**Kick-off: smart traffic model coding kit**

Schools that teach coding want a tabletop traffic model which pupils build, wire and program themselves. We need four scenes:
- a parking lot with a barrier, tag entry, text, sound and vehicle detection
- a pedestrian crossing with a barrier, lights, sound, a call button and lit markings
- a traffic light with a countdown and vehicle detection
- a street light that responds to darkness

Two hand-pushed model cars come with it.

**Targets**
- Volume: 3,000 kits a year.
- Works cost: under 60 euro, without cells.
- All four scenes stand together on a 700 x 500 mm desk. Total mass is under 1 kg with cells.
- The carton floor is 270 x 190 mm; no loose part may exceed it.
- Four groups work at once, each programming one scene over USB-C.
- Both barriers run at the same time without a computer. They open through 90 degrees within 0.5 s and push with no more than 2 N at the free end.
- 10 N pressed on the middle of any scene's base makes it sag no more than 4 mm.
- Cars roll under a light push and stay where they are left, anywhere on the layout.
- Pupils of ten assemble it with a small screwdriver and no liquid glue.
- A lead in the wrong socket damages nothing.
- Dry classroom use. The cells can be reached only with a tool.

**Must fit**
- The schools' own button-top 18650 cells, 65 to 69 mm long, used in pairs at 7.4 V.
- Add-on boards for the common 68.6 x 53.3 mm hobby controller outline, with its holes and headers.
- 13.56 MHz ISO 14443A tags.

We are a small educational-kit maker. We have printing, routing, laser and assembly benches, and regular suppliers for mouldings, pressings, turned parts, circuit boards, springs, cable sets and catalogue components.

**Design reasoning**

**What the classroom asks**

The loads are small: a 10 N hand on a base, a finger on a lamp arm, and the barrier's own weight. The harder demands are parallel work by four groups, a small carton and a works cost under 60 euro. All sizes below are in mm.

**1. Four separate scenes, not one board**

A single base for the desk would have to be split and joined to fit a 270 x 190 carton, and four groups would crowd round it. I give each scene its own base and controller. The parking lot and crossing get decks of 235 x 146; the two light scenes get tables of 100 x 95. The ramp is a separate 235 x 135 piece, because deck and ramp in one would be 281 deep.

**2. Sheet wood instead of mouldings**

The wooden parts come to 33 different outlines. If moulds for them cost 40,000 euro, that is 13 euro on each kit in the first year. Laser-cut plywood needs no tools, and slots, lead windows and screw holes come in the same cut. Coloured pieces are printed on one face before cutting.

One thickness, 2.5, serves every piece. With legs 213 apart and a stiffness of 5 GPa, 10 N at mid-deck gives 10 x 213³ / (48 x 5,000 x 190) = 2.1 of sag. A 1.5 sheet would give 9.8.

Slots are cut 0.08 under their tabs for a push fit, and most tabs have a 0.4 lead-in. Sheet thickness varies, so each batch needs a trial cut.

**3. Batteries set the deck height**

Two cells side by side need a box 90 x 43 x 22. On the deck it would take a ninth of the area. Under the deck it needs headroom, so the legs leave 27.5 clear. That is 5.5 above the box, or 3.1 under the controller's screw heads.

A leg's tab passes up through the deck and a flat key locks it, so a lifted scene keeps its legs. The same leg is used 16 times.

The deck top is 30 above the desk, and the ramp climbs to it at 11.8 degrees.

**4. The barrier drive**

A plain gearmotor needs end switches and a driver. A 9 g hobby servo has gears, position sensing and driver in one bought unit.
- Need: a 3 g boom with its middle about 68 from the axis asks 0.03 N x 0.068 m = 0.002 N m.
- Available: 0.05 N m running, 0.16 stalled.
- Time: 90 / 500 = 0.18 s unloaded.
- Push at the tip when stalled: 0.16 / 0.143 = 1.1 N. A much stronger servo would break the 2 N limit.

The servo's own plastic bush carries the overhung boom. The servo lies on its side in a 50 x 36 box, screwed to the rear wall through a 23.2 x 12.5 cut-out. Its case leaves 12.5 to the front wall, where leads drop through the floor.

The boom reaches 143 from the axis and covers both car lanes. Its centre line is 23.5 above the deck.

**5. Posts that stand without glue**

A flat post in one slot rocks across its thickness. Each tall post is therefore halved onto a cross brace, and both have tabs in the base. The parking display hangs on a gantry that stands on the gate box's lid, which saves deck area.

The street lamp's carrier hooks under the post's upper jaw and swings down onto a ledge, where a tab locks it. A 2 N finger on its tip puts about 4.5 N on the jaw and 6.5 N on the ledge.

Signs, attendants and the reader plate have one foot tab each. That is cheap, but a hard knock tips them out.

**6. Cars that park on a slope**

On the ramp, a car of weight W turns its 15 mm wheels with W x sin 11.8° x 7.5 = 1.5 W mm. The body is about 73 % of W. In round bearing holes, its drag on the 9 mm hubs at a friction of 0.3 is 0.3 x 0.73 W x 4.5 = 1.0 W mm, so the car creeps away.

I draw the top of each hole out into a 62 degree V. The hub then bears on two flanks, which raises the drag by more than half, to an estimated 1.6 W mm. The margin is thin and needs a test.

**7. Electronics that forgive a wrong plug**

Each scene has an ESP32 controller in the hobby outline, with an expansion board on its headers. Its USB-C socket sits on a long edge, round the corner from the jack. On the crossing, leads climb past the jack's own edge; on the long edge a plug 12 wide has room beside them. It faces the road there, and a plug 30 long reaches into the near car lane, so only the far lane is free while the cable is in. That stays open: an angled plug that stands out less than 17 would clear the near lane, or the buyer must be asked whether one lane will do.

On a stand like the parking lot's, on top of its table, the traffic light's sensor would look out 48 above the desk, over cars 25.5 high. It hangs under the table instead, with two spacers of 4 on each screw, and looks out 27.5 - 8 - 1.6 - 2.9 = 15 above the desk. The cars' sides reach from 9.5 to at least 17. A battery box for this scene has to lie beside the table. Eleven module boards of nine kinds share a width of 23.5, two lengths (31.5 and 47.5) and two screw holes 16 apart. One pattern of screw holes in the wood serves all of them, and standard FR4 boards, placed and soldered, suit the volume.

- Every module socket has ground on pin 1 and 5 V on pin 2, so a swapped lead never puts a supply on a signal.
- A servo's usual plug isn't keyed and can go on backwards. The servo leads are ordered with a five-way XH plug, of which the middle three ways are wired. It is 13.3 long, and no module socket opens more than 10.8. A module plug stays out of the servo's socket: its ribs are 5.5 or 8 apart, the socket's slots 10.5.
- The servo sockets have their own 5 V 1.5 A converter, against 0.7 A stalled.
- Each 7.4 V inlet has a resettable 1.5 A fuse and a blocking diode.
- A lead between scenes could share one battery box, but it would tie two groups together. Each barrier scene gets its own box. The light scenes run from USB, or from a box moved to their jack.

**8. Bought parts and leads**

I buy servos with horns, the 16 x 2 display, LED strip, battery boxes, brass pillars, keyed XH sockets and plugs, screws and the key fob. The battery bay is 72 long; a conical spring takes up the difference between cells.

Most of the 17 leads pass through holes in the decks or windows in the posts. None crosses a moving joint. The servo leads are ordered 300 long, which leaves little spare on the parking lot.

**Making**
- Plywood: print where coloured, laser, sort by scene.
- Boards: place, solder and test before packing.
- Everything else: catalogue parts and cable sets.

**Assembly by the pupils**
1. Push the legs through each deck and key them.
2. Screw on the pillars and controller, then stack the expansion board.
3. Screw the traffic light's sensor under its table. Screw the other modules to their posts, plates, stand and lamp carrier while these lie flat, then hook the carrier into its post.
4. Screw the servo to its wall and join the box's walls.
5. The teacher loads the cells and closes the battery covers beforehand, so that no loose cell lies among screws and screwdrivers. Plug in a battery box and the servo to set it to closed, then unplug both. Fit horn and boom, stand the gate box in the deck and add the lid.
6. Stand the braces, posts and gantry; add ramp, signs, attendants and strip.
7. Slide the battery boxes under and plug in the leads.
8. Join each car's panels between its sides, then fit the axles with their hubs and wheels.

For service, a box slides out and its cells are charged elsewhere. Modules come off with two screws.

**Check against the brief**
- Scene functions: each has its part. The parking lot has barrier, tag reader, display, speaker and infrared sensor; the crossing barrier, lamps, buzzer, call button and LED strip; the traffic light lamps, four digits and infrared sensor; the street light photocell and white lamp.
- Volume of 3,000: not shown. No process needs moulds of our own, but the laser, printing and packing hours per kit have to be worked out.
- Cost under 60 euro: not costed. A priced parts list, boards first, is needed before release. Laser-cut sheet, repeated legs, shared board sizes and the bought servo serve it.
- Desk: met, about 570 x 325 with leads.
- Mass: met by estimate. 0.75 kg with one battery box, plus 118 g for the second, is 0.87 kg.
- Carton floor: met; the largest piece is 235 x 146.
- Four groups over USB-C: met. There are four controllers, each with a USB-C socket at an edge that a cable can reach past the jack and the leads.
- Both barriers without a computer: met, with two boxes.
- Opening time: met, 0.18 s unloaded against 0.5; the boom asks only about 1 % of the stall torque, so it hardly slows the servo.
- Tip push: met, 1.1 N.
- Sag: to be tested. It is 2.1 as a simple beam, but the deck rests on its corners and also bends from front to back.
- Cars: to be tested. Waxed hubs would creep. The crossing's near lane also waits for an angled USB plug, or for the buyer's word that one lane will do.
- Vehicle detection: to be tested on the parking lot and at the traffic light. The traffic light's sensor looks out 15 above the desk, level with the sides of cars on the desk; how far it sees them is open.
- Assembly by pupils of ten: to be tested. Fingers hold the nuts while a screwdriver turns the screws; the strip is self-adhesive.
- Wrong socket: to be tested on the module sockets, met on the servo sockets. The module sockets share their supply pins. The servo leads have a keyed plug that fits no module socket, and the expansion boards sockets to match, which adds a little to their price.
- Dry classroom use: met; plain plywood and open boards suit it, and nothing is sealed.
- Cells behind a tool: met, with two hooks and a captive M2 screw.
- Cells of 65 to 69: met by the 72 bay; less 1 for the contact, it leaves the conical spring 2 to 6.
- Hobby-board add-ons: outline, holes and the four edge headers met on the controller itself, but only with the expansion board taken off. The 2 x 3 programming header, which some add-ons plug onto, is missing and has to be added for them. Its ESP32 takes 3.3 V signals, so which 5 V add-ons need a level shifter has to be worked out.
- Tags: the reader works at 13.56 MHz; its range is to be tested.

Trade-offs I accept: there is no charger and no emergency stop, though a box's switch cuts its barrier even with USB connected.

design.py (build123d, millimetres) builds the pieces and their assembly, and ends with product, the parts list, where each made piece names the folder of its shop programs. Its other words: bodies: what moves as one, the first standing still; joins: how the copies of a body hold; joints: a tree, each at 0 in the pose drawn; couples: gears, screws, belts and cables; cables: drawn only; order: each copy with the way it comes from, and how far; show: about six seconds of the product at work; beside: lies by the product; yearly: how many are made in a year; spec: the ratings, loads, sizes and flows of such a product; drives: what moves each axis; tools: tool points with their payload. Part 1 of 2:

FILE: design.py
"""Smart traffic coding kit: parking lot, crossing, traffic light and street light in laser-cut plywood."""
import math

from build123d import *


# ---------------------------------------------------------------- plywood
T = 2.5                       # basswood plywood
FIT = 0.08                    # slots are this much under their tabs: a push fit, set by a trial cut on each batch of sheet
TAB_LEAD = 0.4                # lead-in at the tabs' corners
M3_HOLE, M2_HOLE = 3.2, 2.2

# Decks and tables. A scene's frame has its origin on the top face, at the front left corner.
DECK_TOP = 30
DECK, DECK_R = (235, 146), 4
TABLE, TABLE_R = (100, 95), 5
LEG_W, LEG_H, LEG_INSET = 20, DECK_TOP - T, (11, 7)
LEG_TAB, LEG_TAB_H, LEG_NOTCH = 14, 5.5, (9, 3)
KEY_W, KEY_HEAD, KEY_TONGUE = 9, (12.5, 3.5), 5.5

PARKING = Pos(-2.5, 1, DECK_TOP)
CROSSING = Pos(268.5, -1, DECK_TOP)
TRAFFIC = Pos(270, -127, DECK_TOP)
STREET = Pos(403.5, -126, DECK_TOP)

# Ramp: its frame lies on the top face, at the upper left corner. It stands loose, and fits the crossing's far edge as well.
RAMP_L, RAMP_R = 135, 10
RAMP_ANGLE = math.degrees(math.asin(DECK_TOP / math.hypot(RAMP_L, T)) - math.atan(T / RAMP_L))
RAMP = PARKING * Pos(0, -T * math.sin(math.radians(RAMP_ANGLE)), 0) * Rot(RAMP_ANGLE, 0, 0)
SUPPORT_X, SUPPORT_TAB_Y, SUPPORT_TAB = 21.5, -9, 9
SUPPORT_SPAN = (-45, -2)
RAMP_STAND, RAMP_HOLE = (21.5, -66), (7.5, -66, 10, 13)

# Gate box and boom
GATE = (30.5, 31.5)
GATE_W, GATE_D, GATE_H = 50, 36, 33.5
GATE_SIDE_X = GATE_W / 2 - 1.5 * T
WALL_TAB, WALL_TAB_Z, LID_TAB = 7.5, 17.5, 6.5
FLOOR_TAB = 12
GATE_HOLE = (GATE[0], GATE[1] - 8, 32, 9)      # the leads leave the box downward
LID_WINDOW = (0, -8, 36, 8)
AXIS_Z = 23.5
BOOM_L, BOOM_W, BOOM_ROOT_R = 143, 12, 8
OCTAGON_AT, OCTAGON_W = 68, 20.5

# Micro servo of the SG90 size: its frame is on the flange's outer face, z along the output
SERVO = (22.5, 12)
SERVO_CUT_OUT = (23.2, 12.5)      # the usual SG90 cut-out, for bodies up to 23 x 12.2
SERVO_DEPTH, SERVO_FLANGE, SERVO_HOLES = 18.5, (32.3, 2.5), 28
SERVO_AXIS, SERVO_COVER, SERVO_BOSS, SERVO_TOP = 5.3, 4, 8, 11.2
SPLINE_D, SPLINE_ROOT, SPLINE_TEETH = 4.8, 4.4, 20
HORN_HUB, HORN_Z, HORN_ARM_T, HORN_L, HORN_HOLES_AT = 7, 8.3, 1.5, 15, 11
HORN_SCREWS = (9, 13)
BOOM_Z = 8.5
HORN_TOP = BOOM_Z + T + HORN_ARM_T

# Posts: two tabs each, halved onto a cross brace
FOOT_W, FOOT_H = 30, 12
POST_TAB, POST_TAB_AT = 7, 8.5
BRACE_TOP, BRACE_TAB, BRACE_TAB_AT = 9, 4, 10
TABLE_POST, STEM_W = (21, 77), 16
TRAFFIC_TOP, TRAFFIC_ARM, TRAFFIC_WINDOW = 128, (-70, 78), (-4.5, 103, 9.5, 20)
TRAFFIC_LAMPS, TRAFFIC_DIGITS = (-35.5, 114.5), (-35.5, 89.5)
STREET_WINDOW = (-0.5, 104, 10, 15)
CARRIER, CARRIER_AT, CARRIER_TILT = (62, 36), (-35.5, 112.5), 6
CARRIER_NOTCH, CARRIER_MODULE = 3, -40
# The carrier's tail hooks under the post's upper jaw, and its middle swings down onto a ledge, whose tab locks it against a pull.
# 2 N on the tip press with 4.5 N on the jaw's land and 6.5 N on the ledge: 0.9 MPa at most.
JAW_LAND, CARRIER_SWING, TAIL_ROOM = 2.5, 15, 1
LEDGE, LEDGE_TAB, LEDGE_TAB_AT, LEDGE_TAB_LEAN = (23, 5), 4, -18, 0.5      # under the carrier
LEDGE_NOSE = 2.5              # the ledge tapers, so that the lamp's plug slides past it
CROSSING_POST, CROSSING_STEM_W = (207, 128), 24
CROSSING_TOP, CROSSING_ARM, CROSSING_WINDOW = 122, (-60.5, 98.5), (0, 110, 11, 15)
CROSSING_LAMPS, CROSSING_BUZZER, CROSSING_BUTTON = (-25, 110), (0, 83), (0, 41.5)
GANTRY_TOP, GANTRY_ARM = 97, (98, 55)
GANTRY_DISPLAY, GANTRY_AUDIO = (54.5, 76), (0, 34)
READER, READER_PLATE, READER_MODULE, READER_TAB = (41, 80.5), (28, 52), (0, 14.5), 22
READER_HOLE = (READER[0] + 7, READER[1], 14, 13.5)      # for the reader's plug; the tab's two ends stand in solid wood

# Sensor stand, signs, attendants
STAND_TOP, STAND_TOP_AT, STAND_MODULE = (39.5, 28), -14, -9.5
STAND_LEG, STAND_GAP, STAND_TAB = (10, 11), 17.5, 7
TABLE_SENSOR = (28, 47.5)      # under the table, level with the cars' sides
SIGN_TAB, FIGURE_TAB = 14, 10
SIGN_FOOT, SIGN_STEM, SIGN_PLATE, SIGN_APEX = (29, 16, 13), 10, (40, 51, 57), 93
TABLE_SIGN, PARKING_SIGN, CROSSING_SIGN = (19.5, 18.5), (211, 46), (216, 27)
TABLE_FIGURE, PARKING_FIGURE, CROSSING_FIGURE = (57, 8), (217, 22.5, -38), (201, 98, -35)

# Cable holes: x, y, width, depth
TABLE_HOLES = [(29, 67, 10, 10)]
PARKING_HOLES = [GATE_HOLE, (9, 82, 10, 16), READER_HOLE, (52, 99, 18, 9)]
CROSSING_HOLES = [GATE_HOLE, (190, 138, 14, 8), (57, 65, 6, 10), (52, 112, 12, 12)]      # the last, under the controller

# Cars: y points ahead, z = 0 is the road
CAR_INSIDE, CAR_HALF, CAR_SILL = 20, 28, 9.5
WHEEL_D, WHEELBASE, WHEEL_GAP, AXLE_TAB = 15, 32, 0.5, 3
AXLE_W = 5
# Each hub carries the body on the two flanks of a V: its drag keeps the car on the ramp, and the wheels still turn under a hand.
HUB_D, HUB_PLAY, HANGER_R = 9, 0.3, 6.6      # behind the wheels
HUB_VEE, HUB_CROWN = 31, 5.5                 # half the V's angle; its top, clear of the hub
CAR_TAB, END_TAB = 5, 4
ROOF, BONNET, FLOOR = (-1.5, 25.5, 16), (17, 18.5, 12), (-2.5, 14.5, 40)      # y of the tab, z of the top, length
END_Y, END_H = 24.5, 9
CARS = {"Red": (93, -64), "Blue": (140.5, -64)}
TRACK = CAR_INSIDE + 4 * T + 2 * WHEEL_GAP

# ---------------------------------------------------------------- boards
BOARD_T = 1.6
PITCH, XH_PITCH = 2.54, 2.5
PIN, PIN_HOLE, TAIL = 0.64, 1.0, BOARD_T + 0.7
XH_TAIL, BLADE_TAIL = 3.4, 3.5      # sockets, jack and button keep their tails uncropped
CONTACT = PIN - 0.04          # the sprung contacts of plugs and headers grip the pins

# Controller and expansion board: Arduino Uno R3 outline, holes and headers
UNO_EDGE = [(66, 0), (66, 2.5), (68.6, 5.1), (68.6, 37.8), (66, 40.4), (66, 51.8), (64.5, 53.3)]
UNO_HOLES = [(13.97, 2.54), (66.04, 7.62), (66.04, 35.56), (15.24, 50.8)]      # the last one, beside a header, stays empty
UNO_HEADERS = [(36.83, 2.54, 8), (57.15, 2.54, 6), (30.23, 50.8, 10), (54.61, 50.8, 8)]      # middle, ways
PILLAR_H, PILLAR_AF, HEADER_H, STRIP_H = 15, 4.7, 8.5, 2.5
JACK_AT, JACK, JACK_FLANGE, JACK_AXIS = (-2, 10.5), (14.5, 9, 11), 3.5, 6.5      # DC-005 barrel jack, 5.5 x 2.1
JACK_BLADES = [(13.7, 0, 90), (7.7, 0, 90), (10.7, -4.7, 0)]      # pin, sleeve, switch: x from the mouth, y, turn
JACK_BLADE, JACK_SLOT = (2.2, 0.4), (3, 1)
USB_AT, USB = (7.5, 54.3), (8.94, 7.35, 3.2)      # USB-C socket: its mouth lies 1 beyond the long edge, clear of the leads
BUS_HEADER = (63.7, 44.2)
SHIELD_START, ROW_FIRST, ROW_PITCH = 5, 62, 7.6
COLUMNS = [(12.5, 3, 5), (25.5, 3, 7), (39.5, 4, 7)]      # y, ways, sockets
SUPPLY_SOCKET, CAPACITOR_AT, SERVO_SOCKETS = (9.5, 5), (11, 14.5), [(8.5, 25.7), (8.5, 41)]      # five ways, so that no module lead fits the servo's
TABLE_STACK, PARKING_STACK, CROSSING_STACK = (45.5, 84, -90), (5.5, 103, 0), (5.5, 146, -90)

# JST XH sockets and plugs
XH_H, XH_W, XH_OFFSET, XH_WALL, XH_FLOOR, XH_MATED = 7, 5.75, -0.5, 0.8, 2, 9.8
XH_MOUTH, XH_HEEL, XH_RIB = 9.2, 2.3, 1.2      # side entry, type A: the mouth lies ahead of the pins, two ribs run on behind them

# Modules: the origin lies between the two holes, the socket toward +x
MODULE_W, MODULE_END, SHORT, LONG, MODULE_HOLES = 23.5, 12.5, 31.5, 47.5, 16
SOCKET_X = 4.9
LAMP_X = (-27, -19, -11)
DIGITS_X, DIGITS, DIGIT_PITCH = -19.5, (30, 14, 7), 7.3
BUZZER_X, BUTTON_X, PHOTOCELL_X, SPEAKER_X, CARD_X = -11, -9.5, -12.5, -10.5, -27.3
INFRARED_AT = [(-16, 6.5), (-16, -6.5)]      # emitter, receiver
LED_LEADS, BUZZER_LEADS, PHOTOCELL_LEADS, SPEAKER_LEADS = PITCH, 7.6, 3.4, 8
BUTTON_LEGS, BUTTON_LEG, BUTTON_HOLE = (12.5, 5), (0.3, 1), 1.3      # 12 x 12 tactile switch
DIGIT_ROWS = 4 * PITCH
# windows in the wood for the soldered leads: x, y, width, depth
RELIEF_LONG, RELIEF_SHORT, RELIEF_INFRARED = (-18, 0, 26, 14), (-9.5, 0, 15, 11), (-16, 0, 4, 19)
RELIEF_READER = (-18.75, 0, 29.5, 20)      # for the parts on the reader's back

# 1602 character display
LCD_BOARD, LCD_HOLES, LCD_BEZEL, LCD_GLASS = (80, 36), (75, 31), (71, 24, 7), (64.5, 16)
LCD_ADAPTER, LCD_ADAPTER_AT, LCD_ADAPTER_Z = (42, 15), (-17, 3), -5.7
SPACER_H = 4

# LED strip and cell holder (2 x 18650)
STRIP_AT, STRIP, STRIP_LEDS, STRIP_PITCH = (63, 65), (119, 8, 0.4), 7, 16.7
HOLDER, HOLDER_FLOOR, COVER_T = (43, 90, 20.4), 1.5, 1.6
CROSSING_HOLDER = (24, 74, 180)
PARKING_HOLDER, TAG_AT = (120, 118, 90), (188, 152)
HOLDER_OUTLET, OUTLET_L = (-4, -HOLDER[1] / 2, HOLDER[2] / 2), 3
COVER_HOOKS, COVER_HOOK, COVER_SLIDE = [(-12, -40.5), (12, -40.5)], (6, 2, 2.6), 2
COVER_SCREW_AT, COVER_SCREW_L, COVER_NECK, COVER_NUT, COVER_NUT_DEPTH = (0, 39), 7.5, 4.8, (3.2, 4), 3
CELL_D, CELL_L, CELL_PITCH, CELL_ROOM = 18.4, 65, 19.4, 18.8
CELL_BAY, PLUS_CONTACT = 72, 1      # for button-top 18650 cells, 65 to 69 long; a conical spring at each minus end takes up the rest
TAG, TAG_EYE = (40, 32, 4), 4      # key fob

ON_FLOOR = (Align.CENTER, Align.CENTER, Align.MIN)
HANGING = (Align.CENTER, Align.CENTER, Align.MAX)


# ---------------------------------------------------------------- sketch features
def outline(*corners):
    """A polygon, anticlockwise; a third number rounds that corner."""
    with BuildSketch() as shape:
        Polygon(*[c[:2] for c in corners], align=None)
        for x, y, radius in (c for c in corners if len(c) == 3):
            fillet(shape.vertices().sort_by_distance((x, y, 0))[0], radius)
    return shape.sketch


def mirrored(*right_half):
    """The corners of a symmetric outline, from those of its right half."""
    return [*right_half, *[(-c[0], *c[1:]) for c in reversed(right_half) if c[0]]]


def slot(x, y, length, turn=0):
    with Locations(Pos(x, y) * Rot(0, 0, turn)):
        Rectangle(length - FIT, T - FIT, mode=Mode.SUBTRACT)


def tab(x, y, length, turn=0):
    """It points along +y before it is turned."""
    with Locations(Pos(x, y) * Rot(0, 0, turn)):
        Polygon(*mirrored((length / 2, -T / 2), (length / 2, T / 2 - TAB_LEAD), (length / 2 - TAB_LEAD, T / 2)), align=None)


def window(x, y, width, depth):
    with Locations((x, y)):
        Rectangle(width, depth, mode=Mode.SUBTRACT)


def holes(points, d):
    with Locations(*points):
        Circle(d / 2, mode=Mode.SUBTRACT)


def row(ways, pitch, x=0, y=0, turn=0):
    """Evenly spaced points about a middle."""
    c, s = math.cos(math.radians(turn)), math.sin(math.radians(turn))
    return [(x + c * pitch * (k - (ways - 1) / 2), y + s * pitch * (k - (ways - 1) / 2)) for k in range(ways)]


def grid(width, depth, x=0, y=0):
    return [(x + i * width / 2, y + j * depth / 2) for j in (1, -1) for i in (-1, 1)]


def frame(x, y, turn=0):
    return Pos(x, y) * Rot(0, 0, turn)


MODULE_SCREWS = row(2, MODULE_HOLES, turn=90)


def module_seat(x, y, turn=0, ways=0, relief=None):
    """Two screw holes, and windows for the leads that stand out behind a module."""
    with Locations(frame(x, y, turn)):
        holes(MODULE_SCREWS, M3_HOLE)
        if ways:
            window(SOCKET_X, 0, 4.5, ways * XH_PITCH + 1)
        if relief:
            window(*relief)


def post_slots(x, y, brace_ends=(-1, 1)):
    for side in (-1, 1):
        slot(x + side * POST_TAB_AT, y, POST_TAB)
    for side in brace_ends:
        slot(x, y + side * BRACE_TAB_AT, BRACE_TAB, 90)


def post_foot():
    for side in (-1, 1):
        tab(side * POST_TAB_AT, -T / 2, POST_TAB, 180)
    window(0, FOOT_H / 4, T - FIT, FOOT_H / 2)


def stand_slots(x, y):
    for at in row(2, STAND_GAP, x, y, 90):
        slot(*at, STAND_TAB)


def leg_spots(size):
    return grid(size[0] - 2 * LEG_INSET[0], size[1] - 2 * LEG_INSET[1], size[0] / 2, size[1] / 2)


def deck_blank(size, radius, stack, cable_holes):
    """What all decks share: leg slots, pillar holes, cable holes."""
    RectangleRounded(*size, radius, align=Align.MIN)
    for at in leg_spots(size):
        slot(*at, LEG_TAB)
    with Locations(frame(*stack)):
        holes(UNO_HOLES if size == TABLE else UNO_HOLES[:3], M3_HOLE)
    for hole in cable_holes:
        window(*hole)


def gate_slots():
    for at in row(2, 2 * GATE_SIDE_X, *GATE):
        slot(*at, FLOOR_TAB, 90)


# ---------------------------------------------------------------- plywood pieces, drawn flat with the printed face up
def make_parking_deck():
    with BuildPart() as piece:
        with BuildSketch():
            deck_blank(DECK, DECK_R, PARKING_STACK, PARKING_HOLES)
            gate_slots()
            slot(*READER, READER_TAB, 90)
            slot(*PARKING_SIGN, SIGN_TAB)
            slot(*PARKING_FIGURE[:2], FIGURE_TAB, PARKING_FIGURE[2])
        extrude(amount=T)
    return piece.part


def make_crossing_deck():
    with BuildPart() as piece:
        with BuildSketch():
            deck_blank(DECK, DECK_R, CROSSING_STACK, CROSSING_HOLES)
            gate_slots()
            post_slots(*CROSSING_POST)
            slot(*CROSSING_SIGN, SIGN_TAB)
            slot(*CROSSING_FIGURE[:2], FIGURE_TAB, CROSSING_FIGURE[2])
        extrude(amount=T)
    return piece.part


def make_table():
    with BuildPart() as piece:
        with BuildSketch():
            deck_blank(TABLE, TABLE_R, TABLE_STACK, TABLE_HOLES)
            post_slots(*TABLE_POST)
            module_seat(*TABLE_SENSOR)
            slot(*TABLE_SIGN, SIGN_TAB)
            slot(*TABLE_FIGURE, FIGURE_TAB)
        extrude(amount=T)
    return piece.part


def make_leg():
    with BuildPart() as piece:
        with BuildSketch():
            add(outline(*mirrored((0, -LEG_H + LEG_NOTCH[1] + 1, 3), (LEG_NOTCH[0] / 2, -LEG_H, 2), (LEG_W / 2, -LEG_H, 1.5),
                                  (LEG_W / 2, 0), (LEG_TAB / 2, 0), (LEG_TAB / 2, T + LEG_TAB_H, 1.5))))
            slot(0, 1.5 * T, KEY_W)
        extrude(amount=T)
    return piece.part


def make_leg_key():
    with BuildPart() as piece:
        with BuildSketch():
            add(outline(*mirrored((KEY_HEAD[0] / 2, -KEY_HEAD[1], 1), (KEY_HEAD[0] / 2, 0), (KEY_W / 2, 0), (KEY_W / 2, KEY_TONGUE, 1.5))))
        extrude(amount=T)
    return piece.part


def make_ramp():
    with BuildPart() as piece:
        with BuildSketch():
            RectangleRounded(DECK[0], RAMP_L, RAMP_R, align=(Align.MIN, Align.MAX))
            for x in (SUPPORT_X, DECK[0] - SUPPORT_X):
                slot(x, SUPPORT_TAB_Y, SUPPORT_TAB, 90)
            stand_slots(*RAMP_STAND)
            window(*RAMP_HOLE)
        extrude(amount=T)
    return piece.part


def make_ramp_support():
    """Its top edge carries the ramp; its bottom edge stands on the table."""
    low, high = SUPPORT_SPAN
    slope = math.tan(math.radians(RAMP_ANGLE))
    with BuildPart() as piece:
        with BuildSketch():
            add(outline((low, 0), (low, -(RAMP_L + low) * slope, 1.5), (high, -(RAMP_L + high) * slope, 1.5), (high, 0)))
            tab(SUPPORT_TAB_Y, T / 2, SUPPORT_TAB)
        extrude(amount=T)
    return piece.part


def gate_wall():
    RectangleRounded(GATE_W, GATE_H, 1.5, align=(Align.CENTER, Align.MIN))
    for at in row(2, 2 * GATE_SIDE_X, 0, WALL_TAB_Z):
        slot(*at, WALL_TAB, 90)


def make_gate_front():
    with BuildPart() as piece:
        with BuildSketch():
            gate_wall()
        extrude(amount=T)
    return piece.part


def make_gate_back():
    with BuildPart() as piece:
        with BuildSketch():
            gate_wall()
            window(0, AXIS_Z, *SERVO_CUT_OUT)
            holes(row(2, SERVO_HOLES, 0, AXIS_Z), M2_HOLE)
        extrude(amount=T)
    return piece.part


def make_gate_side():
    with BuildPart() as piece:
        with BuildSketch():
            Rectangle(GATE_D - 2 * T, GATE_H, align=(Align.CENTER, Align.MIN))
            for side in (-1, 1):
                tab(side * (GATE_D - T) / 2, WALL_TAB_Z, WALL_TAB, -90 * side)
            tab(0, GATE_H + T / 2, LID_TAB)
            tab(0, -T / 2, FLOOR_TAB, 180)
        extrude(amount=T)
    return piece.part


def gate_lid():
    RectangleRounded(GATE_W, GATE_D, 2)
    for at in row(2, 2 * GATE_SIDE_X):
        slot(*at, LID_TAB, 90)


def make_gate_lid():
    with BuildPart() as piece:
        with BuildSketch():
            gate_lid()
        extrude(amount=T)
    return piece.part


def make_gantry_lid():
    with BuildPart() as piece:
        with BuildSketch():
            gate_lid()
            post_slots(0, 0, brace_ends=(1,))      # the brace's front tab bears on the window's edge
            window(*LID_WINDOW)
        extrude(amount=T)
    return piece.part


def make_boom():
    with BuildPart() as piece:
        with BuildSketch():
            RectangleRounded(BOOM_L, BOOM_W, 1, align=(Align.MIN, Align.CENTER))
            Circle(BOOM_ROOT_R)
            with Locations((OCTAGON_AT, 0)):
                RegularPolygon(OCTAGON_W / 2, 8, major_radius=False, rotation=22.5)
            holes([(0, 0)], HORN_HUB + 0.2)
            holes([(x, 0) for x in HORN_SCREWS], 1.8)
        extrude(amount=T)
    return piece.part


def make_brace():
    with BuildPart() as piece:
        with BuildSketch():
            add(outline(*mirrored((FOOT_W / 2, 0), (FOOT_W / 2, 1.5, 1), (BRACE_TOP / 2, FOOT_H, 1.5))))
            for side in (-1, 1):
                tab(side * BRACE_TAB_AT, -T / 2, BRACE_TAB, 180)
            window(0, 0.75 * FOOT_H, T - FIT, FOOT_H / 2)
        extrude(amount=T)
    return piece.part


def flared(stem_w):
    """The corners of a post's foot, from the left side of the stem to the right."""
    half = [(FOOT_W / 2, 0), (FOOT_W / 2, 1.5, 1), (stem_w / 2, FOOT_H, 2)]
    return [*[(-c[0], *c[1:]) for c in reversed(half)], *half]


def make_gantry():
    (reach, under), half = GANTRY_ARM, FOOT_W / 2
    with BuildPart() as piece:
        with BuildSketch():
            add(outline((-half, 0), (half, 0), (half, under), (reach, under, 6), (reach, GANTRY_TOP, 6), (-half, GANTRY_TOP, 8)))
            post_foot()
            window(*GANTRY_DISPLAY, LCD_BEZEL[0] + 0.6, LCD_BEZEL[1] + 0.6)      # 1602 display
            holes(grid(*LCD_HOLES, *GANTRY_DISPLAY), M3_HOLE)
            module_seat(*GANTRY_AUDIO, -90)
        extrude(amount=T)
    return piece.part


def make_traffic_post():
    (reach, under), half = TRAFFIC_ARM, STEM_W / 2
    with BuildPart() as piece:
        with BuildSketch():
            add(outline(*flared(STEM_W), (half, TRAFFIC_TOP, 10), (reach, TRAFFIC_TOP, 2), (reach, under, 2), (-half, under)))
            post_foot()
            window(*TRAFFIC_WINDOW)
            for at in (TRAFFIC_LAMPS, TRAFFIC_DIGITS):
                module_seat(*at, ways=4, relief=RELIEF_LONG)
        extrude(amount=T)
    return piece.part


def make_street_post():
    half, (reach, depth) = STEM_W / 2, LEDGE
    root, land, near, far = -CARRIER_NOTCH, -CARRIER_NOTCH - JAW_LAND, LEDGE_TAB_AT + LEDGE_TAB / 2, LEDGE_TAB_AT - LEDGE_TAB / 2
    with BuildPart() as piece:
        with BuildSketch():
            add(outline(*flared(STEM_W), (half, 115, 4), (-12, 117, 40), (-43, 126.5, 4), (-43, 101.5, 4), (-half, 100, 9)))
            post_foot()
            window(*STREET_WINDOW)
            with Locations(frame(*CARRIER_AT, -CARRIER_TILT)):
                add(outline((root, -2 * depth), (root, 0), (near, 0), (near - LEDGE_TAB_LEAN, T), (far + TAB_LEAD, T), (far, T - TAB_LEAD), (far, 0),
                            (-reach, 0), (-reach, -LEDGE_NOSE, 1.5), (-reach / 2, -depth, 4), (land - 1, -2 * depth)))
                add(outline((root, -TAIL_ROOM), (root, T), (land, T), (land - 4, T + 4 * math.tan(math.radians(CARRIER_SWING))),
                            (land - 4, 0), (land - 3, -TAIL_ROOM)), mode=Mode.SUBTRACT)
        extrude(amount=T)
    return piece.part


def make_lamp_carrier():
    with BuildPart() as piece:
        with BuildSketch():
            RectangleRounded(*CARRIER, 4, align=(Align.MAX, Align.CENTER))
            window(-CARRIER_NOTCH / 2, 0, CARRIER_NOTCH, T - FIT)
            slot(LEDGE_TAB_AT, 0, LEDGE_TAB)
            module_seat(CARRIER_MODULE, 0, ways=3, relief=RELIEF_SHORT)
        extrude(amount=T)
    return piece.part


def make_crossing_post():
    (reach, under), half = CROSSING_ARM, CROSSING_STEM_W / 2
    with BuildPart() as piece:
        with BuildSketch():
            add(outline(*flared(CROSSING_STEM_W), (half, CROSSING_TOP, 2), (reach, CROSSING_TOP, 2), (reach, under, 2), (-half, under)))
            post_foot()
            window(*CROSSING_WINDOW)
            module_seat(*CROSSING_LAMPS, ways=4, relief=RELIEF_LONG)
            module_seat(*CROSSING_BUZZER, 90, ways=3, relief=RELIEF_SHORT)
            module_seat(*CROSSING_BUTTON, -90, ways=3, relief=RELIEF_SHORT)
        extrude(amount=T)
    return piece.part


def make_reader_plate():
    half, top = READER_PLATE[0] / 2, READER_PLATE[1]
    with BuildPart() as piece:
        with BuildSketch():
            add(outline(*mirrored((half, 0), (half, top, 4))))
            tab(0, -T / 2, READER_TAB, 180)
            module_seat(*READER_MODULE, -90, ways=4, relief=RELIEF_READER)
        extrude(amount=T)
    return piece.part


def make_stand_top():
    with BuildPart() as piece:
        with BuildSketch():
            with Locations((STAND_TOP_AT, 0)):
                RectangleRounded(*STAND_TOP, 2.5)
            stand_slots(0, 0)
            module_seat(STAND_MODULE, 0, ways=3, relief=RELIEF_INFRARED)
        extrude(amount=T)
    return piece.part


def make_stand_leg():
    with BuildPart() as piece:
        with BuildSketch():
            Rectangle(*STAND_LEG, align=(Align.CENTER, Align.MIN))
            tab(0, -T / 2, STAND_TAB, 180)
            tab(0, STAND_LEG[1] + T / 2, STAND_TAB)
        extrude(amount=T)
    return piece.part


def make_sign():
    (foot, neck, foot_h), (plate, under, shoulder) = SIGN_FOOT, SIGN_PLATE
    with BuildPart() as piece:
        with BuildSketch():
            add(outline(*mirrored((foot / 2, 0), (foot / 2, 1, 1), (neck / 2, foot_h, 1), (SIGN_STEM / 2, foot_h), (SIGN_STEM / 2, under),
                                  (plate / 2, under, 0.5), (plate / 2, shoulder, 3), (0, SIGN_APEX, 2.5))))
            tab(0, -T / 2, SIGN_TAB, 180)
        extrude(amount=T)
    return piece.part


def make_policeman():
    with BuildPart() as piece:
        with BuildSketch():
            add(outline((-13, 0, 1), (12.5, 0, 1), (12.5, 4, 2), (11.5, 6, 1), (13, 16), (14, 16), (14.5, 10.5, 2), (21, 11.5, 4),
                        (23.5, 20, 10), (22, 27, 4), (18.5, 29.5, 1), (18, 33, 2), (12.5, 38, 2), (13.5, 45.5, 4), (2, 55, 3),
                        (-9, 47.5, 4), (-10, 43), (-20.5, 42.5, 4), (-21, 33, 4), (-14, 32.5), (-14.5, 31, 0.5), (-11.5, 28.5, 1),
                        (-12.5, 16, 10), (-11, 6, 1), (-13.5, 3.5, 2)))
            add(outline((-2, 1.5), (2, 1.5), (0, 5.5)), mode=Mode.SUBTRACT)
            tab(0, -T / 2, FIGURE_TAB, 180)
        extrude(amount=T)
    return piece.part


def make_policewoman():
    with BuildPart() as piece:
        with BuildSketch():
            add(outline((-13, 0, 1), (13, 0, 1), (12.5, 4.5, 2.5), (7, 5, 1), (7, 8), (13, 9, 1), (13.5, 15), (14.5, 15), (14.5, 10, 2),
                        (20.5, 11, 4), (23, 18, 10), (22, 26, 4), (17.5, 28.5, 1), (17, 32, 2), (11, 36.5, 2), (11.5, 47.5, 5),
                        (3, 52, 10), (-6.5, 50, 5), (-8, 42), (-21.5, 41.5, 4), (-22, 32, 4), (-15, 31.5), (-15.5, 30, 0.5),
                        (-12.5, 27.5, 1), (-13.5, 16, 10), (-12.5, 9, 1), (-7, 8), (-7, 5, 1), (-12.5, 4.5, 2.5)))
            window(0, 5, 1.8, 6)
            tab(0, -T / 2, FIGURE_TAB, 180)
        extrude(amount=T)
    return piece.part


def hub_bearing():
    """A round hole whose top is drawn out into a blunt V."""
    radius, lean = (HUB_D + HUB_PLAY) / 2, math.radians(HUB_VEE)
    x, y = polar(radius, HUB_VEE)
    with BuildSketch() as shape:
        Circle(radius)
        add(outline(*mirrored((x, y), (x - (HUB_CROWN - y) * math.tan(lean), HUB_CROWN, 1))))
    return shape.sketch


def make_car_side():
    axles = row(2, WHEELBASE, 0, WHEEL_D / 2)
    roof, bonnet = ROOF[1], BONNET[1]
    with BuildPart() as piece:
        with BuildSketch():
            add(outline((-CAR_HALF, CAR_SILL, 1), (CAR_HALF, CAR_SILL, 1), (CAR_HALF, bonnet, 2), (13, bonnet, 2), (5, roof, 3),
                        (-11, roof, 4), (-19.5, bonnet + 1, 3), (-CAR_HALF, bonnet + 1, 1.5)))
            with Locations(*axles):
                Circle(HANGER_R)
                add(hub_bearing(), mode=Mode.SUBTRACT)
            for y, top, _ in (ROOF, BONNET):
                window(y, top - T / 2, CAR_TAB - FIT, T)
            slot(FLOOR[0], FLOOR[1] - T / 2, CAR_TAB)
            for side in (-1, 1):
                slot(side * END_Y, CAR_SILL + END_H / 2, END_TAB, 90)
        extrude(amount=T)
    return piece.part


def car_panel(length, tab_w):
    with BuildPart() as piece:
        with BuildSketch():
            Rectangle(CAR_INSIDE, length)
            for side in (-1, 1):
                tab(side * (CAR_INSIDE + T) / 2, 0, tab_w, -90 * side)
        extrude(amount=T)
    return piece.part


def make_car_roof():
    return car_panel(ROOF[2], CAR_TAB)


def make_car_bonnet():
    return car_panel(BONNET[2], CAR_TAB)


def make_car_floor():
    return car_panel(FLOOR[2], CAR_TAB)


def make_car_end():
    return car_panel(END_H, END_TAB)


def axle_disc(d):
    with BuildPart() as piece:
        with BuildSketch():
            Circle(d / 2)
            slot(0, 0, AXLE_TAB, 90)
        extrude(amount=T)
    return piece.part


def make_wheel():
    return axle_disc(WHEEL_D)


def make_hub():
    return axle_disc(HUB_D)


def make_axle():
    """Its flat ends key hub and wheel; each hub is trapped between a shoulder and its wheel."""
    with BuildPart() as piece:
        with BuildSketch():
            Rectangle(TRACK - 4 * T, AXLE_W)
            Rectangle(TRACK - 2 * T, AXLE_TAB)
            for side in (-1, 1):
                tab(side * (TRACK - T) / 2, 0, AXLE_TAB, -90 * side)
        extrude(amount=T)
    return piece.part


# ---------------------------------------------------------------- circuit boards, bare
def shield_sockets():
    """{(column, row): (x, y, ways)}, counted from the power header's side and from the far end."""
    return {(c, r): (ROW_FIRST - r * ROW_PITCH, y, ways) for c, (y, ways, count) in enumerate(COLUMNS) for r in range(count)}


def uno_outline(start):
    return [(start, 0), *UNO_EDGE, (start, UNO_EDGE[-1][1])]


HEADER_PINS = [p for x, y, ways in UNO_HEADERS for p in row(ways, PITCH, x, y)]
DIGIT_PINS = [*row(6, PITCH, 0, -DIGIT_ROWS / 2), *row(6, PITCH, 0, DIGIT_ROWS / 2, 180)]


def make_controller():
    with BuildPart() as piece:
        with BuildSketch():
            add(outline(*uno_outline(0)))
            holes(UNO_HOLES, M3_HOLE)
            holes(HEADER_PINS + row(4, PITCH, *BUS_HEADER, 90), PIN_HOLE)
            with Locations(*[Pos(*JACK_AT) * frame(*blade) for blade in JACK_BLADES]):
                SlotOverall(*JACK_SLOT, mode=Mode.SUBTRACT)
        extrude(amount=BOARD_T)
    return piece.part


def make_expansion_board():
    with BuildPart() as piece:
        with BuildSketch():
            add(outline(*uno_outline(SHIELD_START)))
            holes(HEADER_PINS, PIN_HOLE)
            holes([p for x, y, ways in [*shield_sockets().values(), (*SUPPLY_SOCKET, 2)] for p in row(ways, XH_PITCH, x, y, 90)], PIN_HOLE)
            holes([p for at in SERVO_SOCKETS for p in row(5, XH_PITCH, *at, 90)], PIN_HOLE)
        extrude(amount=BOARD_T)
    return piece.part


def module_board(length, ways, leads=(), lead_hole=PIN_HOLE):
    with BuildPart() as piece:
        with BuildSketch():
            with Locations((MODULE_END - length / 2, 0)):
                RectangleRounded(length, MODULE_W, 2)
            holes(MODULE_SCREWS, M3_HOLE)
            holes(row(ways, XH_PITCH, SOCKET_X, 0, 90), PIN_HOLE)
            if leads:
                holes(leads, lead_hole)
        extrude(amount=BOARD_T)
    return piece.part


def make_lamp_board():
    return module_board(LONG, 4, [p for x in LAMP_X for p in row(2, LED_LEADS, x, 0, 90)])


def make_digit_board():
    return module_board(LONG, 4, [(DIGITS_X + x, y) for x, y in DIGIT_PINS])


def make_audio_board():
    return module_board(LONG, 4, row(2, SPEAKER_LEADS, SPEAKER_X, 0, 90))


def make_reader_board():
    return module_board(LONG, 4)


def make_buzzer_board():
    return module_board(SHORT, 3, row(2, BUZZER_LEADS, BUZZER_X, 0, 90))


def make_button_board():
    return module_board(SHORT, 3, grid(*BUTTON_LEGS, BUTTON_X), BUTTON_HOLE)


def make_photocell_board():
    return module_board(SHORT, 3, row(2, PHOTOCELL_LEADS, PHOTOCELL_X, 0, 90))


def make_white_lamp_board():
    return module_board(SHORT, 3)


def make_infrared_board():
    return module_board(SHORT, 3, [p for at in INFRARED_AT for p in row(2, LED_LEADS, *at, 90)])


# ---------------------------------------------------------------- bought parts; those on boards stand on z = 0
def pins(points, top=0, bottom=-TAIL, size=PIN):
    with Locations(*[(x, y, bottom) for x, y in points]):
        Box(size, size, top - bottom, align=ON_FLOOR)


def xh_length(ways):
    return (ways - 1) * XH_PITCH + 4.9


def xh_keys(ways):
    return row(2, xh_length(ways) - 4.4, 0, XH_OFFSET + (XH_W - XH_WALL) / 2)


def xh_shroud(ways):
    with BuildPart() as piece:
        with Locations((0, XH_OFFSET)):
            Box(xh_length(ways), XH_W, XH_H, align=ON_FLOOR)
        with Locations((0, XH_OFFSET, XH_FLOOR)):
            Box(xh_length(ways) - 2 * XH_WALL, XH_W - 2 * XH_WALL, XH_H, align=ON_FLOOR, mode=Mode.SUBTRACT)
        with Locations(*[(x, y, XH_FLOOR + 1.5) for x, y in xh_keys(ways)]):
            Box(1.2, XH_WALL, XH_H, align=ON_FLOOR, mode=Mode.SUBTRACT)
        pins(row(ways, XH_PITCH), XH_H - 1, XH_FLOOR)
    return piece.part


def make_socket(ways):
    with BuildPart() as piece:
        add(xh_shroud(ways))
        pins(row(ways, XH_PITCH), bottom=-XH_TAIL)
    return piece.part


# where the shroud of a side-entry socket lies, from its row of pins
SIDE_SHROUD = Pos(XH_MOUTH - XH_H, 0, XH_W / 2 - XH_OFFSET) * Location(Plane.YZ)


def make_side_socket(ways):
    back, height = SIDE_SHROUD.position.X, SIDE_SHROUD.position.Z
    with BuildPart() as piece:
        add(SIDE_SHROUD * xh_shroud(ways))
        with BuildSketch(*[Plane.XZ.offset(y) for _, y in row(2, xh_length(ways) - XH_RIB, turn=90)]):
            add(outline((-XH_HEEL, 0), (back, 0), (back, XH_W), (-XH_HEEL, XH_FLOOR)))
        extrude(amount=XH_RIB / 2, both=True)
        pins(row(ways, XH_PITCH, turn=90), height, -XH_TAIL)
        with Locations(*[(back, y, height) for _, y in row(ways, XH_PITCH, turn=90)]):
            Box(back + PIN / 2, PIN, PIN, align=(Align.MAX, Align.CENTER, Align.CENTER))
    return piece.part


def make_plug(ways):
    """Drawn where it sits in its socket."""
    with BuildPart() as piece:
        with Locations((0, XH_OFFSET, XH_FLOOR)):
            Box(xh_length(ways) - 2 * XH_WALL, XH_W - 2 * XH_WALL, XH_MATED - XH_FLOOR, align=ON_FLOOR)
        with Locations((0, XH_OFFSET, XH_MATED)):
            Box(xh_length(ways), XH_W - 0.6, 1, align=HANGING)
        with Locations(*[(x, y, XH_FLOOR + 2) for x, y in xh_keys(ways)]):
            Box(0.9, XH_WALL, XH_MATED - XH_FLOOR - 2, align=ON_FLOOR)
        with Locations(*row(ways, XH_PITCH)):
            Box(CONTACT, CONTACT, XH_H - 0.5, align=ON_FLOOR, mode=Mode.SUBTRACT)
    return piece.part


def make_female_header(ways):
    with BuildPart() as piece:
        Box(ways * PITCH, 2.5, HEADER_H, align=ON_FLOOR)
        with Locations(*[(x, y, HEADER_H) for x, y in row(ways, PITCH)]):
            Box(CONTACT, CONTACT, 6.5, align=HANGING, mode=Mode.SUBTRACT)
        pins(row(ways, PITCH))
    return piece.part


def make_pin_header(ways):
    with BuildPart() as piece:
        Box(ways * PITCH, 2.5, STRIP_H, align=ON_FLOOR)
        pins(row(ways, PITCH), STRIP_H + 6)
    return piece.part


def make_usb_socket():
    """Its mouth is at y = 0 and looks along +y."""
    width, length, height = USB
    with BuildPart() as piece:
        with BuildSketch(Plane.XZ):
            with Locations((0, height / 2)):
                RectangleRounded(width, height, 1.2)
        extrude(amount=length)
        with BuildSketch(Plane.XZ):
            with Locations((0, height / 2)):
                RectangleRounded(width - 0.6, height - 0.6, 1)
                Rectangle(6.7, 0.7, mode=Mode.SUBTRACT)      # the tongue
        extrude(amount=length - 1, mode=Mode.SUBTRACT)
    return piece.part


def make_jack():
    """Its mouth is at x = 0."""
    length, width, height = JACK
    with BuildPart() as piece:
        Box(JACK_FLANGE, width, height, align=(Align.MIN, Align.CENTER, Align.MIN))
        with BuildSketch(Plane.YZ):
            Rectangle(width, JACK_AXIS, align=(Align.CENTER, Align.MIN))
            with Locations((0, JACK_AXIS)):
                Circle(height - JACK_AXIS - 0.5)
        extrude(amount=length)
        with BuildSketch(Plane.YZ):
            with Locations((0, JACK_AXIS)):
                Circle(5.5 / 2)
                Circle(2.1 / 2, mode=Mode.SUBTRACT)
        extrude(amount=9.5, mode=Mode.SUBTRACT)
        with Locations(*[Pos(0, 0, -BLADE_TAIL) * frame(*blade) for blade in JACK_BLADES]):
            Box(*JACK_BLADE, BLADE_TAIL + JACK_AXIS / 2, align=ON_FLOOR)
    return piece.part


BARREL_PLUG_L = 28


def make_barrel_plug():
    with BuildPart() as piece:
        with BuildSketch(Plane.XZ):
            add(outline((1.05, -9.5), (2.75, -9.5), (2.75, 0), (4.4, 0), (4.4, 16), (3, 19), (2.2, BARREL_PLUG_L), (0, BARREL_PLUG_L), (0, 0.5), (1.05, 0.5)))
            for at in row(4, 2, 3, 23.5, 90):      # the ribs of its bend relief
                window(*at, 2.4, 0.8)
        revolve(axis=Axis.Z)
    return piece.part


def make_capacitor():
    with BuildPart() as piece:
        Box(6.6, 6.6, 1, align=ON_FLOOR)
        Cylinder(3.15, 7.7, align=ON_FLOOR)
        fillet(piece.edges().sort_by(Axis.Z)[-1], 0.5)
    return piece.part


def led_body():
    with BuildPart() as piece:
        with BuildSketch(Plane.XZ):
            add(outline((0, 0), (2.9, 0), (2.9, 1), (2.5, 1), (2.5, 8.6, 2.4), (0, 8.6)))
        revolve(axis=Axis.Z)
    return piece.part


def make_lamp():
    with BuildPart() as piece:
        add(led_body())
        pins(row(2, LED_LEADS, turn=90), size=0.5)
    return piece.part


def make_infrared_diode():
    """Bent over to look along -x."""
    height, overhang = 2.9, 3
    with BuildPart() as piece:
        add(Pos(-overhang, 0, height) * Rot(0, -90, 0) * led_body())
        pins(row(2, LED_LEADS, turn=90), height, size=0.5)
        with Locations(*[(0.25, y, height) for _, y in row(2, LED_LEADS, turn=90)]):
            Box(overhang + 0.25, 0.5, 0.5, align=(Align.MAX, Align.CENTER, Align.CENTER))
    return piece.part


def segments():
    with BuildSketch() as shape:
        with Locations(*row(4, DIGIT_PITCH)):
            with Locations(*row(3, 4.2, turn=90)):
                Rectangle(3, 0.8)
            with Locations(*grid(4.2, 4.2)):
                Rectangle(0.8, 3.2)
            with Locations((3.3, -4.3)):
                Rectangle(0.8, 0.8)
    return shape.sketch


def make_digit_block():
    with BuildPart() as piece:
        Box(*DIGITS, align=ON_FLOOR)
        extrude(Pos(0, 0, DIGITS[2]) * segments(), amount=0.3)
        pins(DIGIT_PINS, size=0.5)
    return piece.part


def make_digit_face():
    with BuildPart() as piece:
        with BuildSketch():
            Rectangle(*DIGITS[:2])
            add(segments(), mode=Mode.SUBTRACT)
        extrude(amount=0.3)
    return piece.part


def make_buzzer():
    with BuildPart() as piece:
        Cylinder(6, 8.5, align=ON_FLOOR)
        fillet(piece.edges().sort_by(Axis.Z)[-1], 0.5)
        with Locations((0, 0, 8.5)):
            Hole(1, 2)
        pins(row(2, BUZZER_LEADS, turn=90), size=0.5)
    return piece.part


def make_speaker():
    with BuildPart() as piece:
        Cylinder(8.5, 5, align=ON_FLOOR)
        with Locations((0, 0, 5)):
            Cylinder(6.5, 1.5, align=ON_FLOOR)
        with Locations((0, 0, 6.5)):
            Hole(0.7, 1.5)
            with PolarLocations(3.4, 8):
                Hole(0.7, 1.5)
        pins(row(2, SPEAKER_LEADS, turn=90), size=0.5)
    return piece.part


def make_button():
    with BuildPart() as piece:
        Box(12, 12, 3.8, align=ON_FLOOR)
        with Locations(*[(x, y, 2) for x, y in grid(*BUTTON_LEGS)]):
            Box(*BUTTON_LEG, BLADE_TAIL + 2, align=HANGING)
        with Locations(*[(x, y, 2) for x, y in row(2, BUTTON_LEGS[1], turn=90)]):
            Box(BUTTON_LEGS[0], BUTTON_LEG[1], BUTTON_LEG[0], align=HANGING)
        with Locations((0, 0, 3.8)):
            Hole(3.3, 2)
    return piece.part


def make_button_cap():
    with BuildPart() as piece:
        with BuildSketch(Plane.XZ):
            add(outline((0, 1.8), (3.3, 1.8), (3.3, 5), (6.5, 5), (6.5, 6.2), (5.7, 6.2), (5.7, 10.5, 1), (0, 10.5)))
        revolve(axis=Axis.Z)
    return piece.part


def make_photocell():
    with BuildPart() as piece:
        Cylinder(2.6, 2.4, align=ON_FLOOR)
        Box(4.3, 6, 2.4, align=ON_FLOOR, mode=Mode.INTERSECT)
        pins(row(2, PHOTOCELL_LEADS, turn=90), size=0.5)
    return piece.part


def make_card_holder():
    with BuildPart() as piece:
        Box(14.5, 14, 1.9, align=ON_FLOOR)
        with Locations((-1, 0, 0.6)):
            Box(13, 10.96, 0.8, align=ON_FLOOR, mode=Mode.SUBTRACT)      # its side springs grip the card
    return piece.part


def make_memory_card():
    """microSD, drawn where it sits in its holder."""
    with BuildPart() as piece:
        with Locations((-2, 0, 0.6)):
            Box(15, 11, 0.8, align=ON_FLOOR)
    return piece.part


# the display's own module frame, on the back of its bus adapter
LCD_MODULE = Pos(LCD_ADAPTER_AT[0] - LCD_ADAPTER[0] / 2 + MODULE_END, LCD_ADAPTER_AT[1], LCD_ADAPTER_Z + BOARD_T) * Rot(0, 180, 0)


def make_display():
    with BuildPart() as piece:
        with BuildSketch():
            Rectangle(*LCD_BOARD)
            holes(grid(*LCD_HOLES), M3_HOLE)
        extrude(amount=-BOARD_T)
        Box(*LCD_BEZEL, align=ON_FLOOR)
        with Locations((0, 0, LCD_BEZEL[2])):
            Box(*LCD_GLASS, 1.5, align=HANGING, mode=Mode.SUBTRACT)
            with Locations(*row(2, LCD_GLASS[1] + 4, turn=90)):
                Box(LCD_GLASS[0], 1, 0.4, align=HANGING, mode=Mode.SUBTRACT)
        with Locations((*LCD_ADAPTER_AT, LCD_ADAPTER_Z)):
            Box(*LCD_ADAPTER, BOARD_T, align=ON_FLOOR)
            with Locations((0, LCD_ADAPTER[1] / 2 - 1.25)):
                Box(16 * PITCH, 2.5, -LCD_ADAPTER_Z - BOARD_T, align=ON_FLOOR)
        with BuildSketch(Plane(LCD_MODULE)):
            with Locations(*row(4, XH_PITCH, SOCKET_X, 0, 90)):
                Circle(PIN_HOLE / 2)
        extrude(amount=BOARD_T, mode=Mode.SUBTRACT)
    return piece.part


def make_display_glass():
    with BuildPart() as piece:
        with Locations((0, 0, LCD_BEZEL[2] - 1.5)):
            Box(*LCD_GLASS, 1.1, align=ON_FLOOR)
    return piece.part


def make_strip():
    with BuildPart() as piece:
        Box(*STRIP, align=(Align.MIN, Align.CENTER, Align.MIN))
        with Locations(*[(x + 4, y, STRIP[2]) for x, y in row(STRIP_LEDS, STRIP_PITCH, STRIP[0] / 2)]):
            Box(1.2, 2, 0.8, align=ON_FLOOR)      # each LED's capacitor
        with Locations(*[(x, y, STRIP[2]) for x, y in row(STRIP_LEDS - 1, STRIP_PITCH, STRIP[0] / 2)]):
            with Locations(*row(3, 2.4, turn=90)):
                Box(3.5, 1.6, 0.1, align=ON_FLOOR)      # the pads at each cutting line
    return piece.part


def make_strip_led():
    with BuildPart() as piece:
        Box(5, 5, 1.6, align=ON_FLOOR)
        with Locations((0, 0, 1.6)):
            Hole(2, 0.3)
    return piece.part


def spline(tight=0):
    with BuildSketch() as shape:
        Polygon(*[polar(((SPLINE_D, SPLINE_ROOT)[k % 2] - tight) / 2, k * 180 / SPLINE_TEETH) for k in range(2 * SPLINE_TEETH)], align=None)
    return shape.sketch

def make_servo_case():
    with BuildPart() as piece:
        with BuildSketch(Plane.XY.offset(-SERVO_DEPTH)):
            RectangleRounded(*SERVO, 0.6)
        extrude(amount=SERVO_DEPTH + SERVO_COVER)
        with BuildSketch():
            Rectangle(SERVO_FLANGE[0], SERVO[1])
            holes(row(2, SERVO_HOLES), M2_HOLE)
        extrude(amount=-SERVO_FLANGE[1])
        with BuildSketch(Plane.XY.offset(SERVO_COVER)):
            with Locations((SERVO_AXIS, 0)):
                Circle(5.8)
            with Locations((-0.8, 0)):
                Circle(2.8)
        extrude(amount=SERVO_BOSS - SERVO_COVER)
        with Locations((SERVO_AXIS, 0, SERVO_BOSS)):
            Hole(SPLINE_D / 2 + 0.05, SERVO_BOSS)
    return piece.part


def make_servo_output():
    with BuildPart() as piece:
        Cylinder(SPLINE_D / 2, HORN_Z, align=ON_FLOOR)
        extrude(Pos(0, 0, HORN_Z) * spline(), amount=SERVO_TOP - HORN_Z)
        with Locations((0, 0, SERVO_TOP)):
            Hole(1, 6)
    return piece.part


def make_horn():
    with BuildPart() as piece:
        with Locations((0, 0, HORN_Z)):
            Cylinder(HORN_HUB / 2, HORN_TOP - HORN_Z, align=ON_FLOOR)
        with BuildSketch(Plane.XY.offset(HORN_TOP)):
            Polygon((0, -3), (HORN_L, -2), (HORN_L, 2), (0, 3), align=None)
            with Locations((HORN_L, 0)):
                Circle(2)
            holes(row(5, 2, HORN_HOLES_AT), 1.2)
        extrude(amount=-HORN_ARM_T)
        extrude(Pos(0, 0, HORN_Z) * spline(tight=0.06), amount=SERVO_TOP - HORN_Z, mode=Mode.SUBTRACT)
        with Locations((0, 0, HORN_TOP)):
            CounterBoreHole(M2_HOLE / 2, 2.3, 0.5)
    return piece.part


CELL_Z = HOLDER_FLOOR + CELL_D / 2
# where each cell's button meets its contact; z points out of the cell, and the two cells lie head to tail
CELL_SEATS = [Pos(x, 0, CELL_Z) * Rot(turn, 0, 0) * Pos(0, 0, CELL_BAY / 2 - PLUS_CONTACT) for (x, _), turn in zip(row(2, CELL_PITCH), (90, -90))]


def make_holder():
    """Open side up; the contacts stand at the cells' ends, the switch on its side, and the lead leaves through a grommet."""
    width, length, depth = COVER_HOOK
    with BuildPart() as piece:
        Box(*HOLDER, align=ON_FLOOR)
        fillet(piece.edges().filter_by(Axis.Z), 2)
        with Locations(*[(x, y, HOLDER_FLOOR + CELL_ROOM / 2) for x, y in row(2, CELL_PITCH)]):
            Cylinder(CELL_ROOM / 2, CELL_BAY, rotation=(90, 0, 0), mode=Mode.SUBTRACT)
            Box(CELL_ROOM, CELL_BAY, HOLDER[2], align=ON_FLOOR, mode=Mode.SUBTRACT)
        with Locations(*CELL_SEATS):
            Cylinder(3, PLUS_CONTACT, align=ON_FLOOR)
            with Locations((0, 0, -CELL_L)):
                Cone(5, 3, CELL_BAY - PLUS_CONTACT - CELL_L, align=HANGING)      # the spring's outline
        with Locations(*[(x, y + COVER_SLIDE / 2, HOLDER[2]) for x, y in COVER_HOOKS]):
            Box(width + 0.4, length + COVER_SLIDE + 0.4, depth + 0.2, align=HANGING, mode=Mode.SUBTRACT)
            with Locations((0, -COVER_SLIDE, -depth / 2)):
                Box(width + 0.4, length + COVER_SLIDE + 0.4, depth / 2 + 0.2, align=HANGING, mode=Mode.SUBTRACT)
        with BuildSketch(Plane.XY.offset(HOLDER[2])):      # the loosened screw slides with the cover
            with Locations(Pos(*COVER_SCREW_AT) * frame(0, COVER_SLIDE / 2, 90)):
                SlotCenterToCenter(COVER_SLIDE, COVER_NUT[0])
        extrude(amount=-COVER_NUT_DEPTH, mode=Mode.SUBTRACT)
        with Locations((*COVER_SCREW_AT, HOLDER[2])):
            Hole(COVER_NUT[0] / 2, COVER_NUT_DEPTH + COVER_NUT[1])
        with Locations((HOLDER[0] / 2, -36, HOLDER[2] / 2)):
            Box(0.6, 11, 5, align=(Align.MIN, Align.CENTER, Align.CENTER))
            with Locations((0, 2)):
                Box(2.5, 2.5, 2.5, align=(Align.MIN, Align.CENTER, Align.CENTER))
        with Locations(HOLDER_OUTLET):
            Cone(3, 2.2, OUTLET_L, rotation=(90, 0, 0), align=ON_FLOOR)
    return piece.part


def make_holder_cover():
    """Two hooks hold one end, and the screw the other. The screw's hole is tapped, which keeps the screw in the cover."""
    width, length, depth = COVER_HOOK
    with BuildPart() as piece:
        with BuildSketch():
            RectangleRounded(*HOLDER[:2], 2)
        extrude(amount=COVER_T)
        with Locations(*COVER_HOOKS):
            Box(*COVER_HOOK, align=HANGING)
            with Locations((0, -COVER_SLIDE / 2, -depth / 2)):
                Box(width, length + COVER_SLIDE, depth / 2, align=HANGING)
        with Locations((*COVER_SCREW_AT, COVER_T)):
            CounterSinkHole(1, 1.9, counter_sink_angle=90)
    return piece.part


def make_cover_screw():
    """Captive: only its tip is threaded."""
    with BuildPart() as piece:
        Cone(0.7, 1.9, 1.2, align=HANGING)
        Cylinder(0.7, COVER_NECK, align=HANGING)
        with Locations((0, 0, -COVER_NECK)):
            Cylinder(1, COVER_SCREW_L - COVER_NECK, align=HANGING)
        for turn in (0, 90):
            Box(2, 0.5, 0.7, rotation=(0, 0, turn), align=HANGING, mode=Mode.SUBTRACT)
    return piece.part


def make_cover_nut():
    with BuildPart() as piece:
        Cylinder(COVER_NUT[0] / 2, COVER_NUT[1], align=HANGING)
        Hole(1)
    return piece.part


def make_tag():
    length, width, height = TAG
    eye = (length - width / 2 - TAG_EYE - 1, 0)
    with BuildPart() as piece:
        with BuildSketch() as shape:
            Circle(width / 2)
            with Locations(eye):
                Circle(TAG_EYE + 1)
            make_hull(shape.edges())
            holes([eye], TAG_EYE)
        extrude(amount=height)
    return piece.part


def make_cell():
    with BuildPart() as piece:
        Cylinder(CELL_D / 2, CELL_L - 1.2, align=ON_FLOOR)
        chamfer(piece.edges().filter_by(GeomType.CIRCLE), 0.4)
        Cylinder(3.3, CELL_L, align=ON_FLOOR)
    return piece.part


PAN_HEAD = {1.6: (3.2, 1.3), 2: (4, 1.6), 3: (5.6, 2.4)}
NUT = {2: (4, 1.6), 3: (5.5, 2.4)}


def make_screw(d, length):
    head, high = PAN_HEAD[d]
    with BuildPart() as piece:
        Cylinder(head / 2, high, align=ON_FLOOR)
        fillet(piece.edges().sort_by(Axis.Z)[-1], high / 2)
        Cylinder(d / 2, length, align=HANGING)
        with Locations((0, 0, high)):
            for turn in (0, 90):
                Box(d, d / 4, high / 2, rotation=(0, 0, turn), align=HANGING, mode=Mode.SUBTRACT)
    return piece.part


def hexagon(across_flats, height, bore):
    with BuildPart() as piece:
        with BuildSketch():
            RegularPolygon(across_flats / 2, 6, major_radius=False)
            Circle(bore / 2, mode=Mode.SUBTRACT)
        extrude(amount=height)
    return piece.part


def make_nut(d):
    return hexagon(*NUT[d], d)


def make_pillar():
    return hexagon(PILLAR_AF, PILLAR_H, 3)


def make_spacer():
    with BuildPart() as piece:
        Cylinder(2.75, SPACER_H, align=ON_FLOOR)
        Hole(M3_HOLE / 2)
    return piece.part


# ---------------------------------------------------------------- the copies, their joins and their order
layout, joins, order, cables, joints, drives, couples = {}, [], [], [], [], [], []
bodies = {"frame": []}
UP, DOWN, OVER = (0, 0, 1), (0, 0, -1), Rot(180, 0, 0)


def copy(piece, place, *joined_to, how="press"):
    """Lays a copy out, joins it to others, and gives its name."""
    layout.setdefault(piece, []).append(place)
    name = f"{piece}-{len(layout[piece])}"
    joins.extend([name, other, how] for other in joined_to)
    return name


def point(place, *at):
    return (place * Pos(*at)).position


def heading(place, way):
    return point(place, *way) - place.position


def listed(vector):
    return [round(v, 4) for v in vector]


def put(steps, copies, place=None, way=UP, travel=15, **how):
    steps.append({"put": copies} | ({"from": listed(heading(place, way)), "travel": travel} if place else {}) | how)


def put_group(steps, name, its_steps, place, way=UP, travel=20, **how):
    steps.append({"group": name, "steps": its_steps})
    put(steps, [f"@{name}"], place, way, travel, **how)


def upright(x, y, turn=0):
    """A plate that stands on the line through x, y, its printed face to the front."""
    return frame(x, y, turn) * Pos(0, T / 2) * Rot(90, 0, 0)


def nuts(steps, place, points, top, d=3):
    put(steps, [copy(f"Nut M{d}", place * Pos(*at, top - NUT[d][1]) * Rot(0, 0, 30)) for at in points], place, DOWN, 6)


def bolt(steps, place, points, under_head, grip, d=3, spare=0):
    """Screws down through a stack whose top lies at under_head, with nuts beneath it, and spare length for more."""
    length = 2 * math.ceil((grip + NUT[d][1] + spare + 0.5) / 2)
    put(steps, [copy(f"Screw M{d}x{length}", place * Pos(*at, under_head)) for at in points], place, UP, length + 4)
    nuts(steps, place, points, under_head - grip, d)


def plug(steps, shroud, socket, ways):
    """Pushes a plug home; gives the place where its wires leave."""
    put(steps, [copy(f"Plug {ways}", shroud, socket)], shroud, UP, 9)
    return shroud * Pos(0, 0, XH_MATED)


# board: ways of its socket, and the parts that stand on it
MODULES = {
    "Lamp board": (4, [(f"{colour} lamp", (x, 0)) for colour, x in zip(("Red", "Yellow", "Green"), LAMP_X)]),
    "Digit board": (4, [("Digit block", (DIGITS_X, 0))]),
    "Audio board": (4, [("Speaker", (SPEAKER_X, 0)), ("Card holder", (CARD_X, 0))]),
    "Reader board": (4, []),
    "Buzzer board": (3, [("Buzzer", (BUZZER_X, 0))]),
    "Button board": (3, [("Button", (BUTTON_X, 0))]),
    "Photocell board": (3, [("Photocell", (PHOTOCELL_X, 0))]),
    "White lamp board": (3, []),
    "Infrared board": (3, list(zip(("Infrared emitter", "Infrared receiver"), INFRARED_AT))),
}
